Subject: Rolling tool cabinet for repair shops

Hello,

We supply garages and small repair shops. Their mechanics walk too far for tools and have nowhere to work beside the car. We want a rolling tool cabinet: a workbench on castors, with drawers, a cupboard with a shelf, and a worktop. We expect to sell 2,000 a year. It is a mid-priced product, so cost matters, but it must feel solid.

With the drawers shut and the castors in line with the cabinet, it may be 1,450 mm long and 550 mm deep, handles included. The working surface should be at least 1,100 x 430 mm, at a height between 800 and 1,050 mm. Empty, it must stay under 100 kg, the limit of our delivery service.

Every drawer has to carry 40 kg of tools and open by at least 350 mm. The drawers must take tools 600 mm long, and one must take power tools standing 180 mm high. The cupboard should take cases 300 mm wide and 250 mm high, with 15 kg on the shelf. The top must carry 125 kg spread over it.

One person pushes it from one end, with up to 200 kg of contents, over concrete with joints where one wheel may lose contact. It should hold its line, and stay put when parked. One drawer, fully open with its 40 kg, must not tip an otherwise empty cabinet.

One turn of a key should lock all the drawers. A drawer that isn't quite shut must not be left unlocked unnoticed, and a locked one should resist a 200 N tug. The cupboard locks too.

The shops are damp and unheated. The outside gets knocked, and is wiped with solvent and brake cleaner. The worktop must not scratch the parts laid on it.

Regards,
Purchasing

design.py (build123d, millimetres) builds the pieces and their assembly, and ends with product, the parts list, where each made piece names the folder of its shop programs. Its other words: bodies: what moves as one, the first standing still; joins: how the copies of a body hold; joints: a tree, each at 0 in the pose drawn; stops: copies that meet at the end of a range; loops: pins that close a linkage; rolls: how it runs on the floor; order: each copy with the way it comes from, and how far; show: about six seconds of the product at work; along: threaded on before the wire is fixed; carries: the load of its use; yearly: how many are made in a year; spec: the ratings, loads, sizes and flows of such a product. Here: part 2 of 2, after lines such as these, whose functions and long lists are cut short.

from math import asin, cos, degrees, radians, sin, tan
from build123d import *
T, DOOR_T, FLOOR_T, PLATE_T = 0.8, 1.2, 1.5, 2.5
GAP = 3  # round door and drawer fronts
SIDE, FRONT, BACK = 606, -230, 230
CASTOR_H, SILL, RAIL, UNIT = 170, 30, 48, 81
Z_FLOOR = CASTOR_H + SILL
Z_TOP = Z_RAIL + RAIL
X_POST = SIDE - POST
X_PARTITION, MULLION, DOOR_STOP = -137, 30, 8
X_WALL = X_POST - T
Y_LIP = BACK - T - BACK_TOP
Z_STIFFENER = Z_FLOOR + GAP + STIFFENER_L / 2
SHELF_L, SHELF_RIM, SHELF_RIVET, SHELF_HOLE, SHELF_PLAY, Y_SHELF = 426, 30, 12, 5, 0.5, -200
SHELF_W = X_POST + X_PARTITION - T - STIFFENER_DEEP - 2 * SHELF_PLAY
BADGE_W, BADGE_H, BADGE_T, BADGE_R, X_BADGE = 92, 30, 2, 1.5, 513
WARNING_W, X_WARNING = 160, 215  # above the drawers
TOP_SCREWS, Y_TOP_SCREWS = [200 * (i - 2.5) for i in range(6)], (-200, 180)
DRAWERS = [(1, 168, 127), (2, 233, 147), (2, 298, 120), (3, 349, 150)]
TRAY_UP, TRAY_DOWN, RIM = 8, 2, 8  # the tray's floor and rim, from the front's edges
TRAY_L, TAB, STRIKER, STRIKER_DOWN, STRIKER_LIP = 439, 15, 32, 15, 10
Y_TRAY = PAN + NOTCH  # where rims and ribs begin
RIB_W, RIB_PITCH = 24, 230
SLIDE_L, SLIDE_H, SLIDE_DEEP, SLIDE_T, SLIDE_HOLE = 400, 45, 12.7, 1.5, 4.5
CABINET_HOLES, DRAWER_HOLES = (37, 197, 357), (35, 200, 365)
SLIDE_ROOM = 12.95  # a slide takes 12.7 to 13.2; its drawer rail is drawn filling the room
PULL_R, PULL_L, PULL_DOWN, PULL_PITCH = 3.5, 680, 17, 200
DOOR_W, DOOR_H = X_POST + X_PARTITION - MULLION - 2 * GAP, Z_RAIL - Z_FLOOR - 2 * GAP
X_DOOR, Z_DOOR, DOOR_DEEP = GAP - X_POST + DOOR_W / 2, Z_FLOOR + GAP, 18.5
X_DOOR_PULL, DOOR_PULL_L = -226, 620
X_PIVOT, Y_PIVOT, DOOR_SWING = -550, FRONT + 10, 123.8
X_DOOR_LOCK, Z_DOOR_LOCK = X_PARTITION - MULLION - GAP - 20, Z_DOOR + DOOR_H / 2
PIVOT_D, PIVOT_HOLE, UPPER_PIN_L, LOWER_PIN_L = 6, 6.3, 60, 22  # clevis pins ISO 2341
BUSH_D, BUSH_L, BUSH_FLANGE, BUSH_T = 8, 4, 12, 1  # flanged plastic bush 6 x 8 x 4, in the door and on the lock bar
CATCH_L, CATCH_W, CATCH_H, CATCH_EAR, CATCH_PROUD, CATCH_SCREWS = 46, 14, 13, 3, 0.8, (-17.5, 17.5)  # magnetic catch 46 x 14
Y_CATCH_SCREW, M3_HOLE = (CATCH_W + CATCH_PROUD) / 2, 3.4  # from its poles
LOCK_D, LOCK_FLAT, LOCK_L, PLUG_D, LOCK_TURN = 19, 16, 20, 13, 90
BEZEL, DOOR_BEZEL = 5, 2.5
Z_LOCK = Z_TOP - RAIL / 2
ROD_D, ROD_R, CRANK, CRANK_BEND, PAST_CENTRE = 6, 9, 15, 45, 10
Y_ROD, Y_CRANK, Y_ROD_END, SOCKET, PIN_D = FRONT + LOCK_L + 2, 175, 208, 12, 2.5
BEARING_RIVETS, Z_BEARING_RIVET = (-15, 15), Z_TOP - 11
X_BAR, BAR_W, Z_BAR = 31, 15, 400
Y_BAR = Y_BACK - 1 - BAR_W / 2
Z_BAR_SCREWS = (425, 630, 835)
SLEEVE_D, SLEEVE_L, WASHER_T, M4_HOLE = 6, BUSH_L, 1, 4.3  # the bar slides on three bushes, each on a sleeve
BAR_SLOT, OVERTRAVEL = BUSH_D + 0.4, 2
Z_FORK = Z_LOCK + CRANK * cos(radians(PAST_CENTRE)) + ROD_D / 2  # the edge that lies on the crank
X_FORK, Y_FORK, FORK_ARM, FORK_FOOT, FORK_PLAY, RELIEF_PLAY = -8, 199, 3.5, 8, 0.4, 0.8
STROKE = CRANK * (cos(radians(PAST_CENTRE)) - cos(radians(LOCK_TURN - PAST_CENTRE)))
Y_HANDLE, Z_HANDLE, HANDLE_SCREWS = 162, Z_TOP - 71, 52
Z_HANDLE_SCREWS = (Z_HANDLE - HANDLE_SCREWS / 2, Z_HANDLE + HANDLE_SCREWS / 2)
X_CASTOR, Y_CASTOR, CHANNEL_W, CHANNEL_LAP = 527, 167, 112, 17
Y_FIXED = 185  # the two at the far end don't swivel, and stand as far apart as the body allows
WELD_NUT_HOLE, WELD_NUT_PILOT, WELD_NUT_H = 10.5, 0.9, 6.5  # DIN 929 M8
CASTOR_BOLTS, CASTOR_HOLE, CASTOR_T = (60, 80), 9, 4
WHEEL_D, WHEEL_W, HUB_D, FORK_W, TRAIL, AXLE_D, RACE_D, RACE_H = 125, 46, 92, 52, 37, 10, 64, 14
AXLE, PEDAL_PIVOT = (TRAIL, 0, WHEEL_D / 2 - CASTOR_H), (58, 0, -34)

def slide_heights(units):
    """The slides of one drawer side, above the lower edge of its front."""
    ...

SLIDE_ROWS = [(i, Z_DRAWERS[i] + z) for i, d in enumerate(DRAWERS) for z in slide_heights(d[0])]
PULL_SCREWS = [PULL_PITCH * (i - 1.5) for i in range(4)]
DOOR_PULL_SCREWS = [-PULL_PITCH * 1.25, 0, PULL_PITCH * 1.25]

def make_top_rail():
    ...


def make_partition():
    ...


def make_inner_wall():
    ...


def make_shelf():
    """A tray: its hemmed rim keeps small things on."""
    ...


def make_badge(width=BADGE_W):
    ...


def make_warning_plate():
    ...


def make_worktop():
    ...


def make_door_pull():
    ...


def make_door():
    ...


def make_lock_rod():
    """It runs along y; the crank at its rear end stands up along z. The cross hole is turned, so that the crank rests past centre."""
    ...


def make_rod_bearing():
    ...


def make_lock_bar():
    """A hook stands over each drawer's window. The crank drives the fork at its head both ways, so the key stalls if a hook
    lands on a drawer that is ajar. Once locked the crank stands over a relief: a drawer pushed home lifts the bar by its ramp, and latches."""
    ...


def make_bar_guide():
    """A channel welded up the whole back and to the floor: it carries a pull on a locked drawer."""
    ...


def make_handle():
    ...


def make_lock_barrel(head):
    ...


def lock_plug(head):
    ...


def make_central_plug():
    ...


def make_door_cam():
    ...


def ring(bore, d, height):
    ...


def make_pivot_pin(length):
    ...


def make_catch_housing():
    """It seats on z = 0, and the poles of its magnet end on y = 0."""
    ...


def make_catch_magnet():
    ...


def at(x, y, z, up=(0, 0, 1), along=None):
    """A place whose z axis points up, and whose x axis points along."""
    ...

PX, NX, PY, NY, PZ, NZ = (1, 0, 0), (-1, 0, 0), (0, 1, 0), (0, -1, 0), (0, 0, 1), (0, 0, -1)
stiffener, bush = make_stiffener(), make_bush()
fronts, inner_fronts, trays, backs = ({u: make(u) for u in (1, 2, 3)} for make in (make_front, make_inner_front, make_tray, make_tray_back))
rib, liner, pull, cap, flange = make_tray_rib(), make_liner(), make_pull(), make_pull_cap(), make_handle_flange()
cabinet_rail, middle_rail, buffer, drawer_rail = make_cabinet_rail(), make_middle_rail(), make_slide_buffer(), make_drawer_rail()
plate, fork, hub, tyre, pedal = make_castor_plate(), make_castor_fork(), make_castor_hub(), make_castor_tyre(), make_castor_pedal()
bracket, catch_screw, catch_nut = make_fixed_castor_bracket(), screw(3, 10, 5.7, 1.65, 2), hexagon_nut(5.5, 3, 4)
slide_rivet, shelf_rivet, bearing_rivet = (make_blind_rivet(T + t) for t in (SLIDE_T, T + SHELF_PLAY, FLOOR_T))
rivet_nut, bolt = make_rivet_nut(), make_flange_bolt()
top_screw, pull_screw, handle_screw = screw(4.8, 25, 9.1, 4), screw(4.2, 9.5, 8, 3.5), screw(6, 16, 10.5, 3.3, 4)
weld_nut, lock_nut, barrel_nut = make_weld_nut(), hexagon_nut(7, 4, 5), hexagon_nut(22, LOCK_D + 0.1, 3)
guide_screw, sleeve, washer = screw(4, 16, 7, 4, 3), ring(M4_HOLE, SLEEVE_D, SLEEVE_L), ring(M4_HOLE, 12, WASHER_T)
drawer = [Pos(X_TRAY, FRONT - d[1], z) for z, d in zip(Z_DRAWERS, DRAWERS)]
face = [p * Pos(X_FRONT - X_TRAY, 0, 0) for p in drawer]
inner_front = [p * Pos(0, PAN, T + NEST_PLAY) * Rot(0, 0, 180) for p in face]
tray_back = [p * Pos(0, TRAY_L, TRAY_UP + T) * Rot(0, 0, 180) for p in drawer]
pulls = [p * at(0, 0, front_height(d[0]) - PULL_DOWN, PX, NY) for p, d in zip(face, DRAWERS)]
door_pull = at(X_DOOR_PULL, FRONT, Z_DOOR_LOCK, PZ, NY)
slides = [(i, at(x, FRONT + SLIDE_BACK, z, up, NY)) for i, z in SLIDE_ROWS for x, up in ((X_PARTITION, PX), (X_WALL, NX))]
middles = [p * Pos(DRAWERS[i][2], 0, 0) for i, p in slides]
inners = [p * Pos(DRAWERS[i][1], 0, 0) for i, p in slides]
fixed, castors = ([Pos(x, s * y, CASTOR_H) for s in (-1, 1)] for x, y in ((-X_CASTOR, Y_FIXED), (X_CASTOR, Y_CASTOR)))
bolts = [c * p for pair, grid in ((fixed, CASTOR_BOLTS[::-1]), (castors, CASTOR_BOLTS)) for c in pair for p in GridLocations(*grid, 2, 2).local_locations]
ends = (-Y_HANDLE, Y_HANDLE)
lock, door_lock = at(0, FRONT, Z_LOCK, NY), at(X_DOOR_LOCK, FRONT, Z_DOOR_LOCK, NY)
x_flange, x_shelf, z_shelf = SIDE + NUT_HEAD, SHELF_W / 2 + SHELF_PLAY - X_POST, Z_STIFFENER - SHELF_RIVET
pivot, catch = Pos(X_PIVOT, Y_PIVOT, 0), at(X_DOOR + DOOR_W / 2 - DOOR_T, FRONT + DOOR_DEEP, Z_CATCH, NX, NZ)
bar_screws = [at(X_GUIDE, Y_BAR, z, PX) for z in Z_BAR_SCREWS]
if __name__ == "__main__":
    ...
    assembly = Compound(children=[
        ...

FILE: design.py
        make_top_rail(),  # Top rail-1
        make_partition(),  # Partition-1
        make_inner_wall(),  # Inner wall-1
        *[Pos(x, y, Z_STIFFENER) * Rot(0, turn, 0) * stiffener for x, turn in ((T - SIDE, 0), (X_PARTITION - T, 180), (X_POST, 0)) for y in ends],  # Stiffener

        at(x_shelf, Y_SHELF, z_shelf, PY, NX) * make_shelf(),  # Shelf-1
        *[at(x_shelf + s * (SHELF_W / 2 - T), y, Z_STIFFENER, (-s, 0, 0)) * shelf_rivet for s in (-1, 1) for y in ends],  # Shelf rivet
        *[at(x, Y_LIP, Z_BEARING_RIVET, NY) * bearing_rivet for x in BEARING_RIVETS],  # Bearing rivet
        at(X_BADGE, FRONT, Z_LOCK, NY) * make_badge(),  # Badge-1
        at(X_WARNING, FRONT, Z_LOCK, NY) * make_warning_plate(),  # Warning plate-1
        Pos(0, 0, Z_TOP) * make_worktop(),  # Worktop-1
        *[at(x, y, Z_TOP - T, NZ) * top_screw for y in Y_TOP_SCREWS for x in TOP_SCREWS],  # Worktop screw
        face[0] * fronts[1],  # Shallow front-1
        *[face[i] * fronts[2] for i in (1, 2)],  # Medium front
        face[3] * fronts[3],  # Deep front-1
        inner_front[0] * inner_fronts[1],  # Shallow inner front-1
        *[inner_front[i] * inner_fronts[2] for i in (1, 2)],  # Medium inner front
        inner_front[3] * inner_fronts[3],  # Deep inner front-1
        drawer[0] * trays[1],  # Shallow tray-1
        *[drawer[i] * trays[2] for i in (1, 2)],  # Medium tray
        drawer[3] * trays[3],  # Deep tray-1
        tray_back[0] * backs[1],  # Shallow tray back-1
        *[tray_back[i] * backs[2] for i in (1, 2)],  # Medium tray back
        tray_back[3] * backs[3],  # Deep tray back-1
        *[p * Pos(s * RIB_PITCH / 2, 0, 0) * rib for p in drawer for s in (-1, 1)],  # Tray rib
        Pos(x_shelf, Y_SHELF + (SHELF_L - TRAY_L - Y_TRAY) / 2, z_shelf - TRAY_UP) * rib,  # Tray rib-9
        *[p * Pos(0, (Y_TRAY + TRAY_L - TAB - T) / 2, TRAY_UP + T) * liner for p in drawer],  # Liner
        *[p * pull for p in pulls],  # Drawer pull
        door_pull * make_door_pull(),  # Door pull-1
        *[p * Rot(turn, 0, 0) * Pos(0, 0, length / 2) * cap for p, length in [*[(p, PULL_L) for p in pulls], (door_pull, DOOR_PULL_L)] for turn in (0, 180)],  # Pull cap
        *[p * at(-T, 0, z, NX) * pull_screw for p in pulls for z in PULL_SCREWS],  # Pull screw
        *[door_pull * at(-DOOR_T, 0, z, NX) * pull_screw for z in DOOR_PULL_SCREWS],  # Pull screw
        *[p * cabinet_rail for _, p in slides],  # Cabinet rail
        *[p * middle_rail for p in middles],  # Middle rail
        *[p * buffer for p in middles],  # Slide buffer
        *[p * drawer_rail for p in inners],  # Drawer rail
        *[p * at(-x, 0, SLIDE_T) * slide_rivet for _, p in slides for x in CABINET_HOLES],  # Slide rivet
        *[p * at(-x, 0, SLIDE_ROOM - SLIDE_T, NZ) * slide_rivet for p in inners for x in DRAWER_HOLES],  # Slide rivet
        Pos(X_DOOR, FRONT, Z_DOOR) * make_door(),  # Door-1
        *[pivot * at(0, 0, z, up) * bush for z, up in ((Z_DOOR, NZ), (Z_DOOR + DOOR_H, PZ))],  # Door bush
        pivot * Pos(0, 0, Z_TOP) * make_pivot_pin(UPPER_PIN_L),  # Upper pivot pin-1
        pivot * Pos(0, 0, Z_DOOR + BUSH_L - BUSH_T) * make_pivot_pin(LOWER_PIN_L),  # Lower pivot pin-1
        pivot * Pos(0, 0, Z_FLOOR) * ring(6.4, BUSH_FLANGE, GAP - BUSH_T),  # Spacer-1
        catch * make_catch_housing(),  # Catch housing-1
        catch * make_catch_magnet(),  # Catch magnet-1
        *[catch * at(x, Y_CATCH_SCREW, -DOOR_T, NZ) * catch_screw for x in CATCH_SCREWS],  # Catch screw
        *[catch * Pos(x, Y_CATCH_SCREW, CATCH_EAR) * catch_nut for x in CATCH_SCREWS],  # Catch nut
        door_lock * make_lock_barrel(DOOR_BEZEL),  # Door lock barrel-1
        door_lock * Rot(0, 0, LOCK_TURN) * lock_plug(DOOR_BEZEL),  # Door lock plug-1
        door_lock * Rot(0, 0, LOCK_TURN) * make_door_cam(),  # Door lock cam-1
        door_lock * at(0, 0, -DOOR_T, NZ) * barrel_nut,  # Door lock nut-1
        lock * make_lock_barrel(BEZEL),  # Central lock barrel-1
        lock * make_central_plug(),  # Central lock plug-1
        lock * at(0, 0, -T, NZ) * barrel_nut,  # Central lock nut-1
        Pos(0, 0, Z_LOCK) * Rot(0, -PAST_CENTRE, 0) * make_lock_rod(),  # Lock rod-1
        Pos(0, Y_ROD + SOCKET / 2, Z_LOCK - 6) * ring(1.5, PIN_D, 12),  # Spring pin-1
        at(0, Y_LIP + T + FLOOR_T, Z_LOCK, NY) * make_rod_bearing(),  # Rod bearing-1
        make_lock_bar(),  # Lock bar-1
        make_bar_guide(),  # Bar guide-1
        *[p * at(0, 0, -FLOOR_T, NZ) * guide_screw for p in bar_screws],  # Guide screw
        *[p * sleeve for p in bar_screws],  # Guide sleeve
        *[p * at(0, 0, BUSH_T, NZ) * bush for p in bar_screws],  # Guide bush
        *[p * Pos(0, 0, SLEEVE_L) * washer for p in bar_screws],  # Guide washer
        *[p * Pos(0, 0, SLEEVE_L + WASHER_T) * lock_nut for p in bar_screws],  # Lock nut
        Pos(x_flange + PLATE_T, 0, Z_HANDLE) * make_handle(),  # Handle-1
        *[at(x_flange, y, Z_HANDLE, PX) * flange for y in ends],  # Handle flange
        *[at(SIDE, y, z, PX) * rivet_nut for y in ends for z in Z_HANDLE_SCREWS],  # Rivet nut
        *[at(x_flange + PLATE_T, y, z, PX) * handle_screw for y in ends for z in Z_HANDLE_SCREWS],  # Handle screw, thread lock
        *[c * plate for c in castors],  # Castor plate
        *[c * fork for c in castors],  # Castor fork
        *[c * at(*AXLE, NY) * hub for c in castors],  # Castor hub
        *[c * at(*AXLE, NY) * tyre for c in castors],  # Castor tyre
        *[c * pedal for c in castors],  # Castor pedal
        *[c * bracket for c in fixed],  # Fixed castor bracket
        *[c * at(0, 0, AXLE[2], NY) * hub for c in fixed],  # Fixed castor hub
        *[c * at(0, 0, AXLE[2], NY) * tyre for c in fixed],  # Fixed castor tyre
        *[p * at(0, 0, -CASTOR_T, NZ) * bolt for p in bolts],  # Castor bolt
    ])


def names(piece, *numbers):
    return [f"{piece}-{n}" for n in numbers]


def span(piece, first, count):
    return names(piece, *range(first, first + count))


def put(copies, way, travel):
    return {"put": copies, "from": way, "travel": travel}


def led(copies, *path):
    return {"put": copies, "path": path}

def group(name, *steps):
    return {"group": name, "steps": list(steps)}


def made(piece, material, finish):
    return {piece: {"folder": piece.lower().replace(" ", "_"), "material": material, "finish": finish}}


def bought(name, material, finish, grams, *threads):
    return {"bought": name, "material": material, "finish": finish, "grams": grams,
            "threads": [{"male": male, "d": d, "pitch": pitch, "from": [0, 0, a], "to": [0, 0, b]} for male, d, pitch, a, b in threads]}


# Under a drawer wider than they are long, slides bear a quarter less: 51 kg, for 45 kg of tools and a drawer of 6 kg
SLIDE = "heavy-duty ball-bearing drawer slide 45 x 400, 1.5 mm steel, full extension, 68 kg, hold-in catch"
CASTOR = "swivel castor with brake, 125 x 46 PU on a spoked hub, plate 100 x 85, 200 kg"
FIXED_CASTOR = "fixed castor, 125 x 46 PU on a spoked hub, plate 100 x 85, as high as the swivel castor, 200 kg"
CATCH = "magnetic catch 46 x 14, without strike plate, 4 kg"
DOOR_LOCK, CENTRAL_LOCK = "door lock 19 x 20 with a 35 tongue, key free in both positions, keyed alike", "tool cabinet lock 19 x 20 with a socket for a 6 mm rod, key free in both positions, keyed alike"
RIVET = "steel blind rivet 4 x 6, dome, zinc steel, grip 1 to 2.5"
KINDS = [("Shallow", 1), ("Medium", 1), ("Medium", 2), ("Deep", 1)]
SHEET_PIECES = ["Floor", "Castor channel", "Fixed castor channel", "Left end", "Right end", "Back", "Top rail", "Partition", "Inner wall", "Stiffener", "Shelf", "Door", "Bar guide", "Rod bearing", "Tray rib",
                *[f"{size} {part}" for size in ("Shallow", "Medium", "Deep") for part in ("front", "inner front", "tray", "tray back")]]

pieces = {
    "Cabinet rail": bought(SLIDE, "zinc steel", "zinc steel", 270),
    "Middle rail": bought(SLIDE, "zinc steel", "zinc steel", 250),
    "Slide buffer": bought(SLIDE, "acetal (POM)", "black plastic", 3),
    "Drawer rail": bought(SLIDE, "zinc steel", "zinc steel", 200),
    "Castor plate": bought(CASTOR, "zinc steel", "zinc steel", 350),
    "Castor fork": bought(CASTOR, "zinc steel", "zinc steel", 550),
    "Castor hub": bought(CASTOR, "aluminium", "chrome", 220),
    "Castor tyre": bought(CASTOR, "TPU", "black rubber", 280),
    "Castor pedal": bought(CASTOR, "zinc steel", "zinc steel", 90),
    "Fixed castor bracket": bought(FIXED_CASTOR, "zinc steel", "zinc steel", 650),
    "Fixed castor hub": bought(FIXED_CASTOR, "aluminium", "chrome", 220),
    "Fixed castor tyre": bought(FIXED_CASTOR, "TPU", "black rubber", 280),
    "Catch housing": bought(CATCH, "ABS", "white plastic", 3.3),
    "Catch magnet": bought(CATCH, "ferrite magnet between mild steel poles", "zinc steel", 11.1),
    "Catch screw": {"bought": "ISO7380 M3x10", "finish": "stainless steel"},
    "Catch nut": {"bought": "ISO10511 M3"},

    **{f"{use} bush": bought("flanged plain bush 6 x 8 x 4, flange 12, plastic", "filled pa6 with solid lubricant", "dark grey plastic", 0.22) for use in ("Door", "Guide")},
    "Upper pivot pin": bought(f"clevis pin ISO2341 A 6 x {UPPER_PIN_L}, zinc-plated", "free-cutting steel", "zinc steel", 14),
    "Lower pivot pin": bought(f"clevis pin ISO2341 A 6 x {LOWER_PIN_L}, zinc-plated", "free-cutting steel", "zinc steel", 6),
    "Door lock barrel": bought(DOOR_LOCK, "zinc die-cast", "chrome", 21, (True, LOCK_D, 1, 0, -LOCK_L)),
    "Door lock plug": bought(DOOR_LOCK, "zinc die-cast", "chrome", 14),
    "Door lock cam": bought(DOOR_LOCK, "zinc steel", "zinc steel", 11),
    "Door lock nut": bought(DOOR_LOCK, "zinc steel", "zinc steel", 3, (False, LOCK_D, 1, 0, 3)),
    "Central lock barrel": bought(CENTRAL_LOCK, "zinc die-cast", "chrome", 25, (True, LOCK_D, 1, 0, -LOCK_L)),
    "Central lock plug": bought(CENTRAL_LOCK, "zinc die-cast", "chrome", 28),
    "Central lock nut": bought(CENTRAL_LOCK, "zinc steel", "zinc steel", 3, (False, LOCK_D, 1, 0, 3)),
    **{f"{use} rivet": {**bought(RIVET, "mild steel", "zinc steel", 1.1), "set": True} for use in ("Slide", "Shelf", "Bearing")},
    "Rivet nut": {**bought("blind rivet nut M6, flat head, knurled, sheet 0.5-3, steel", "zinc steel", "zinc steel", 4.3, (False, 6, 1, -4.5, -11)), "set": True},
    "Weld nut": bought("hexagon weld nut M8, DIN 929, A2", "stainless steel 304", "stainless steel", 6, (False, 8, 1.25, -WELD_NUT_PILOT, WELD_NUT_H - WELD_NUT_PILOT)),
    "Castor bolt": bought("hex flange bolt M8 x 16, serrated, class 8.8, zinc plated, DIN 6921", "steel, class 8.8", "zinc steel", 16, (True, 8, 1.25, -2.5, -16)),
    "Guide screw": {"bought": "ISO4762 M4x16"},
    "Guide sleeve": bought("steel spacer 4.3 x 6 x 4, zinc plated", "zinc steel", "zinc steel", 0.4),
    "Guide washer": bought("large washer 4.3 x 12 x 1, DIN 9021", "zinc steel", "zinc steel", 0.8),
    "Spacer": bought("nylon spacer 6.4 x 12 x 2", "PA6", "white plastic", 0.2),
    "Spring pin": {**bought("slotted spring pin ISO 8752 2.5 x 12, heavy duty, 4.38 kN", "spring steel", "blackened steel", 0.3), "flexible": True},
    "Lock nut": {"bought": "ISO10511 M4"},
    "Worktop screw": {"bought": "TAPPING 4.8x25"},
    "Pull screw": {"bought": "TAPPING 4.2x9.5"},
    "Handle screw, thread lock": {"bought": "ISO7380 M6x16", "finish": "stainless steel"},
}
for group_of, material, finish in [
        (SHEET_PIECES, "stainless steel 430", "brushed stainless steel"),
        (["Handle", "Handle flange"], "stainless steel 304", "polished stainless steel"),
        (["Lock rod", "Lock bar", "Ballast"], "mild steel S235", "zinc steel"),
        (["Drawer pull", "Door pull", "Badge", "Warning plate"], "aluminium 6063-T6", "anodised aluminium"),
        (["Worktop"], "beech", "beech"),
        (["Pull cap"], "TPE", "black plastic"), (["Liner"], "foam", "black foam")]:
    for piece in group_of:
        pieces.update(made(piece, material, finish))

# Open laps are spot welded, all off the show faces, and nuts projection welded. The right end closes a double wall, so its laps on
# back and inner wall are plug welded from one side. TIG: those plugs, the handle, the guide's foot, the ends of top rail and mullion
# (from behind), and tacks along the hidden rear edge of each front. TIG from below: inner web and base of the swivels' channel to the sill,
# its lip and the back flange, and a tack from the sill's end to the right post. Floor, rail and fronts are passivated afterwards.
joins = [[a, b, "weld"] for a, others in {
    "Floor-1": ["Fixed castor channel-1", "Castor channel-1", "Left end-1", "Right end-1", "Back-1", "Partition-1", "Inner wall-1", "Bar guide-1"],
    "Back-1": ["Left end-1", "Right end-1", "Partition-1", "Inner wall-1", "Bar guide-1"],
    "Top rail-1": ["Left end-1", "Right end-1", "Partition-1"],
    "Partition-1": names("Stiffener", 3, 4), "Inner wall-1": [*names("Stiffener", 5, 6), "Right end-1"], "Shelf-1": ["Tray rib-9"],
    "Fixed castor channel-1": span("Weld nut", 1, 8), "Castor channel-1": span("Weld nut", 9, 8), "Handle-1": names("Handle flange", 1, 2)}.items() for b in others]
joins += [[stiffener, "Left end-1", "glue"] for stiffener in names("Stiffener", 1, 2)]  # structural acrylic, which leaves the brushed skin unmarked
joins.append(["Ballast-1", "Floor-1", "glue"])  # structural acrylic over its whole upper face
joins += [[sign, "Top rail-1", "glue"] for sign in ("Badge-1", "Warning plate-1")]  # they are self-adhesive
joins += [[nut, "Right end-1", "crimp"] for nut in span("Rivet nut", 1, 4)]  # its bulge also draws the stiffener against the skin
joins += [[cap, "Door pull-1", "press"] for cap in names("Pull cap", 9, 10)] + [["Spring pin-1", "Lock rod-1", "press"]]
joins += [[bush, "Door-1", "press"] for bush in names("Door bush", 1, 2)]
# With the lower pin lifted out from inside, the door's foot swings clear and it comes off the upper pin
joins += [["Lower pivot pin-1", "Door bush-1", "rests"], ["Upper pivot pin-1", "Top rail-1", "rests"]]

bodies = {"frame": ["Floor-1"],
          "door": ["Door-1", "Door pull-1", *names("Pull cap", 9, 10), *span("Pull screw", 17, 3), "Door lock barrel-1", "Door lock nut-1",
                   *names("Door bush", 1, 2), "Lower pivot pin-1", "Catch housing-1", "Catch magnet-1", *names("Catch screw", 1, 2), *names("Catch nut", 1, 2)],
          "door cam": ["Door lock plug-1", "Door lock cam-1"], "lock rod": ["Central lock plug-1", "Lock rod-1", "Spring pin-1"], "lock bar": ["Lock bar-1"]}
joints, drawer_order, shut, drawn = [], [], {}, {}
for i, ((size, n), (units, out, middle_out)) in enumerate(zip(KINDS, DRAWERS)):
    k, rails = i + 1, range(2 * i + 1, 2 * i + 1 + 2 * len(slide_heights(units)))
    front, inner, tray, back = (f"{size} {part}-{n}" for part in ("front", "inner front", "tray", "tray back"))
    pull, liner = f"Drawer pull-{k}", f"Liner-{k}"
    ribs, caps, screws = span("Tray rib", 2 * i + 1, 2), span("Pull cap", 2 * i + 1, 2), span("Pull screw", 4 * i + 1, 4)
    rivets = {r: span("Slide rivet", 28 + 3 * r, 3) for r in rails}
    bodies |= {f"middle rail {r}": [f"Middle rail-{r}", f"Slide buffer-{r}"] for r in rails}
    bodies[f"drawer {k}"] = [tray, front, inner, back, pull, liner, *ribs, *caps, *screws, *names("Drawer rail", *rails), *sum(rivets.values(), [])]
    joins += [[tray, other, "weld"] for other in (inner, back, *ribs)] + [[inner, front, "weld"]] + [[cap, pull, "press"] for cap in caps] + [[liner, tray, "rests"]]
    # The range ends at the stops inside the slides; the levers that free a drawer from there are left out
    for name, on, r, now in [*[(f"middle rail {r}", "frame", r, middle_out) for r in rails], (f"drawer {k}", f"middle rail {rails[0]}", rails[0], out - middle_out)]:
        joints.append({"name": name, "type": "slide", "on": on, "moves": name, "at": [X_PARTITION if r % 2 else X_WALL, FRONT, SLIDE_ROWS[(r - 1) // 2][1]], "axis": NY,
                       "range": [-now, SLIDE_L / 2 - now]})
        shut[name], drawn[name] = -now, 0
    joints[-1 - len(rails)]["after"] = {f"middle rail {r}": -middle_out for r in rails[1:]}
    drawer_order += [
        group(f"drawer {k}", {"put": [tray]}, put(ribs, NZ, 20), put([back], PY, 40), put([inner], NY, 40), put([front], NY, 40),
              put([pull], NY, 20), led(screws, (0, 40, 0), (0, 0, 60)), put(caps[:1], PX, 15), put(caps[1:], NX, 15), put([liner], PZ, 250),
              *[put(copies, NX if r % 2 else PX, 20) for r in rails for copies in (names("Drawer rail", r), rivets[r])]),
        put([f"@drawer {k}"], NY, 450)]
for k, side in ((1, -1), (2, 1)):
    x, y = X_CASTOR, side * Y_CASTOR
    bodies |= {f"fork {k}": [f"Castor fork-{k}"], f"wheel {k}": [f"Castor hub-{k}", f"Castor tyre-{k}"], f"pedal {k}": [f"Castor pedal-{k}"],
               f"fixed wheel {k}": [f"Fixed castor hub-{k}", f"Fixed castor tyre-{k}"]}
    joins += [[*bodies[f"{wheel} {k}"], "glue"] for wheel in ("wheel", "fixed wheel")]
    joints.append({"name": f"fixed wheel {k}", "type": "hinge", "on": "frame", "moves": f"fixed wheel {k}", "at": [-x, side * Y_FIXED, WHEEL_D / 2], "axis": PY})
    joints += [{"name": f"swivel {k}", "type": "hinge", "on": "frame", "moves": f"fork {k}", "at": [x, y, CASTOR_H], "axis": PZ},
               {"name": f"wheel {k}", "type": "hinge", "on": f"fork {k}", "moves": f"wheel {k}", "at": [x + TRAIL, y, WHEEL_D / 2], "axis": PY},
               {"name": f"brake {k}", "type": "hinge", "on": f"fork {k}", "moves": f"pedal {k}", "at": [x + PEDAL_PIVOT[0], y, CASTOR_H + PEDAL_PIVOT[2]], "axis": PY,
                "range": [0, 15], "holds_by": [f"Castor pedal-{k}", f"Castor fork-{k}"]}]  # past centre it locks wheel and swivel, by a shoe that isn't drawn
joints += [
    # The key, which isn't drawn, also turns with drawers open; they then latch on the ramps of the hooks when pushed home
    {"name": "key", "type": "hinge", "on": "frame", "moves": "lock rod", "at": [0, FRONT, Z_LOCK], "axis": PY, "range": [0, LOCK_TURN], "after": shut,
     "holds_by": ["Central lock plug-1", "Central lock barrel-1"]},
    {"name": "lock bar", "type": "slide", "on": "frame", "moves": "lock bar", "at": [X_BAR, Y_BAR, Z_BAR_SCREWS[1]], "axis": PZ, "range": [-STROKE - OVERTRAVEL, OVERTRAVEL]},  # the crank uses STROKE
    {"name": "door", "type": "hinge", "on": "frame", "moves": "door", "at": [X_PIVOT, Y_PIVOT, Z_FLOOR], "axis": NZ, "range": [0, DOOR_SWING],
     "holds_by": ["Catch magnet-1", "Partition-1"]},
    {"name": "door key", "type": "hinge", "on": "door", "moves": "door cam", "at": [X_DOOR_LOCK, FRONT, Z_DOOR_LOCK], "axis": PY, "range": [0, LOCK_TURN],
     "holds_by": ["Door lock plug-1", "Door lock barrel-1"]}]

# A slide's middle rail is run out until its holes lie over the rivets of the cabinet rail
ACCESS = CABINET_HOLES[1] - CABINET_HOLES[0]
slide_order = [step for r, (i, _) in enumerate([row for row in SLIDE_ROWS for side in "lr"], 1) for way in [PX if r % 2 else NX] for step in (
    put([f"Cabinet rail-{r}", *bodies[f"middle rail {r}"]], way, 20),
    {**put(span("Slide rivet", 3 * r - 2, 3), way, 20), "aside": {copy: [0, DRAWERS[i][2] - ACCESS, 0] for copy in bodies[f"middle rail {r}"]}})]
screw_order = [led([f"Worktop screw-{n}"], (0, 0, -30), *([(X_PARTITION + 50 - x, y, 0)] if x < X_PARTITION else []), (0, 0, -70), (0, -470, 0))
               for n, (x, y) in enumerate([(x, y) for y in (-5, 5) for x in TOP_SCREWS], 1)]
order = [
    {"put": ["Floor-1"]},
    *[group(f"channel {k}", {"put": [channel]}, put(span("Weld nut", 8 * k - 7, 8), PZ, 30)) for k, channel in ((1, "Fixed castor channel-1"), (2, "Castor channel-1"))],
    put(["@channel 1"], NZ, 40), put(["@channel 2"], NZ, 40),
    group("partition", {"put": ["Partition-1"]}, put(names("Stiffener", 3, 4), NX, 40)), put(["@partition"], PZ, 20),
    group("inner wall", {"put": ["Inner wall-1"]}, put(names("Stiffener", 5, 6), PX, 40)), put(["@inner wall"], PZ, 20),
    group("back", {"put": ["Back-1"]}, put(["Bar guide-1"], NZ, 750)), put(["@back"], PY, 90),
    put(["Left end-1"], NX, 60), put(["Right end-1"], PX, 60), put(["Top rail-1"], PZ, 60),
    *[led([f"Stiffener-{k}"], (60, 0, 0), (0, y, 0), (0, 0, 750)) for k, y in ((1, 40), (2, -40))],
    put(["Ballast-1"], NZ, 40),
    put(span("Rivet nut", 1, 4), PX, 20),
    group("shelf", {"put": ["Shelf-1"]}, put(["Tray rib-9"], NZ, 20)), put(["@shelf"], NY, 480),
    put(names("Shelf rivet", 1, 2), PX, 15), put(names("Shelf rivet", 3, 4), NX, 15),
    *slide_order,
    put(["Central lock barrel-1", "Central lock plug-1"], NY, 50), led(["Central lock nut-1"], (0, 60, 0), (0, 0, 60)),
    group("rod", {"put": ["Lock rod-1"]}, put(["Rod bearing-1"], NY, 400)), led(["@rod"], (0, SOCKET + 1, 0), (0, 0, -120), (0, -470, 0)),
    put(names("Bearing rivet", 1, 2), NY, 15), put(["Spring pin-1"], NZ, 20),
    put(span("Guide screw", 1, 3), NX, 30), put(span("Guide sleeve", 1, 3), PX, 15), put(span("Guide bush", 1, 3), PX, 15),
    led(["Lock bar-1"], (50, 0, 0), (0, 0, -60), (0, -470, 0)), put(span("Guide washer", 1, 3), PX, 15), put(span("Lock nut", 1, 3), PX, 15),
    group("door", {"put": ["Door-1"]}, put(["Door pull-1"], NY, 20), put(span("Pull screw", 17, 3), PY, 15), put(["Pull cap-9"], PZ, 15), put(["Pull cap-10"], NZ, 15),
          put(["Door lock barrel-1", "Door lock plug-1"], NY, 30), put(["Door lock nut-1"], PY, 30), put(["Door lock cam-1"], PY, 30),
          put(["Door bush-1"], NZ, 10), put(["Door bush-2"], PZ, 10),
          put(["Catch housing-1", "Catch magnet-1"], PY, 20), put(names("Catch screw", 1, 2), PX, 15), led(names("Catch nut", 1, 2), (-10, 0, 0), (0, 20, 0))),
    put(["@door"], NY, 60), put(["Upper pivot pin-1"], PZ, UPPER_PIN_L + 5), put(["Spacer-1"], NY, 30),
    led(["Lower pivot pin-1"], (0, 0, 500), (100, 100, 0), (0, 0, 300)),
    put(["Worktop-1"], PZ, 30),
    *screw_order,
    *drawer_order,
    group("handle", {"put": ["Handle-1"]}, put(names("Handle flange", 1, 2), NX, 20)), put(["@handle"], PX, 20), put(span("Handle screw, thread lock", 1, 4), PX, 25),
    *[put([f"Castor {part}-{k}" for part in ("plate", "fork", "hub", "tyre", "pedal")], NZ, 30) for k in (1, 2)],
    *[put([f"Fixed castor {part}-{k}" for part in ("bracket", "hub", "tyre")], NZ, 30) for k in (1, 2)],
    *[led(names("Castor bolt", *range(k, 17, 2)), (0, 0, -20), (0, y, 0), (0, 0, -CASTOR_H)) for k, y in ((1, -30), (2, 30))],
    put(["Badge-1"], NY, 10), put(["Warning plate-1"], NY, 10)]

product = {
    "name": "Rolling tool cabinet", "yearly": 2000, "pieces": pieces, "bodies": bodies, "joins": joins, "joints": joints, "order": order,
    "stops": [{"joint": "door", "at": 0, "between": ["Door-1", "Partition-1"]}, {"joint": "door", "at": DOOR_SWING, "between": ["Door-1", "Left end-1"]}],
    "loops": [{"between": ["lock bar", "lock rod"], "type": "slot", "along": PX, "axis": PY,  # the crank in the fork; locked, the bar only lies on it
               "at": [-CRANK * sin(radians(PAST_CENTRE)), Y_FORK + PLATE_T / 2, Z_FORK - ROD_D / 2]}],
    "rolls": {"along": PX, "wheels": [[wheel, bodies[wheel][1]] for wheel in bodies if "wheel" in wheel]},
    "carries": [{"on": ["Worktop-1"], "newtons": 1500}, {"on": ["Shelf-1"], "newtons": 200},
                *[{"on": [f"{size} tray-{n}"], "newtons": 440} for size, n in KINDS]],  # rated 45 kg a drawer: one open at a time, braked with the pedals turned outward
    "show": [{"move": shut, "seconds": 1.2}, {"move": {"key": LOCK_TURN, "door key": LOCK_TURN}, "seconds": 0.4}, {"move": {"roll": -250}, "seconds": 1},
             {"move": {"key": 0, "door key": 0}, "seconds": 0.4}, {"move": {"door": 100}, "seconds": 1}, {"move": {"door": 0, "roll": 0}, "seconds": 1},
             {"move": drawn, "seconds": 1.2}],
    "spec": {"size": [1295, None, 965], "grams": 96000},
}
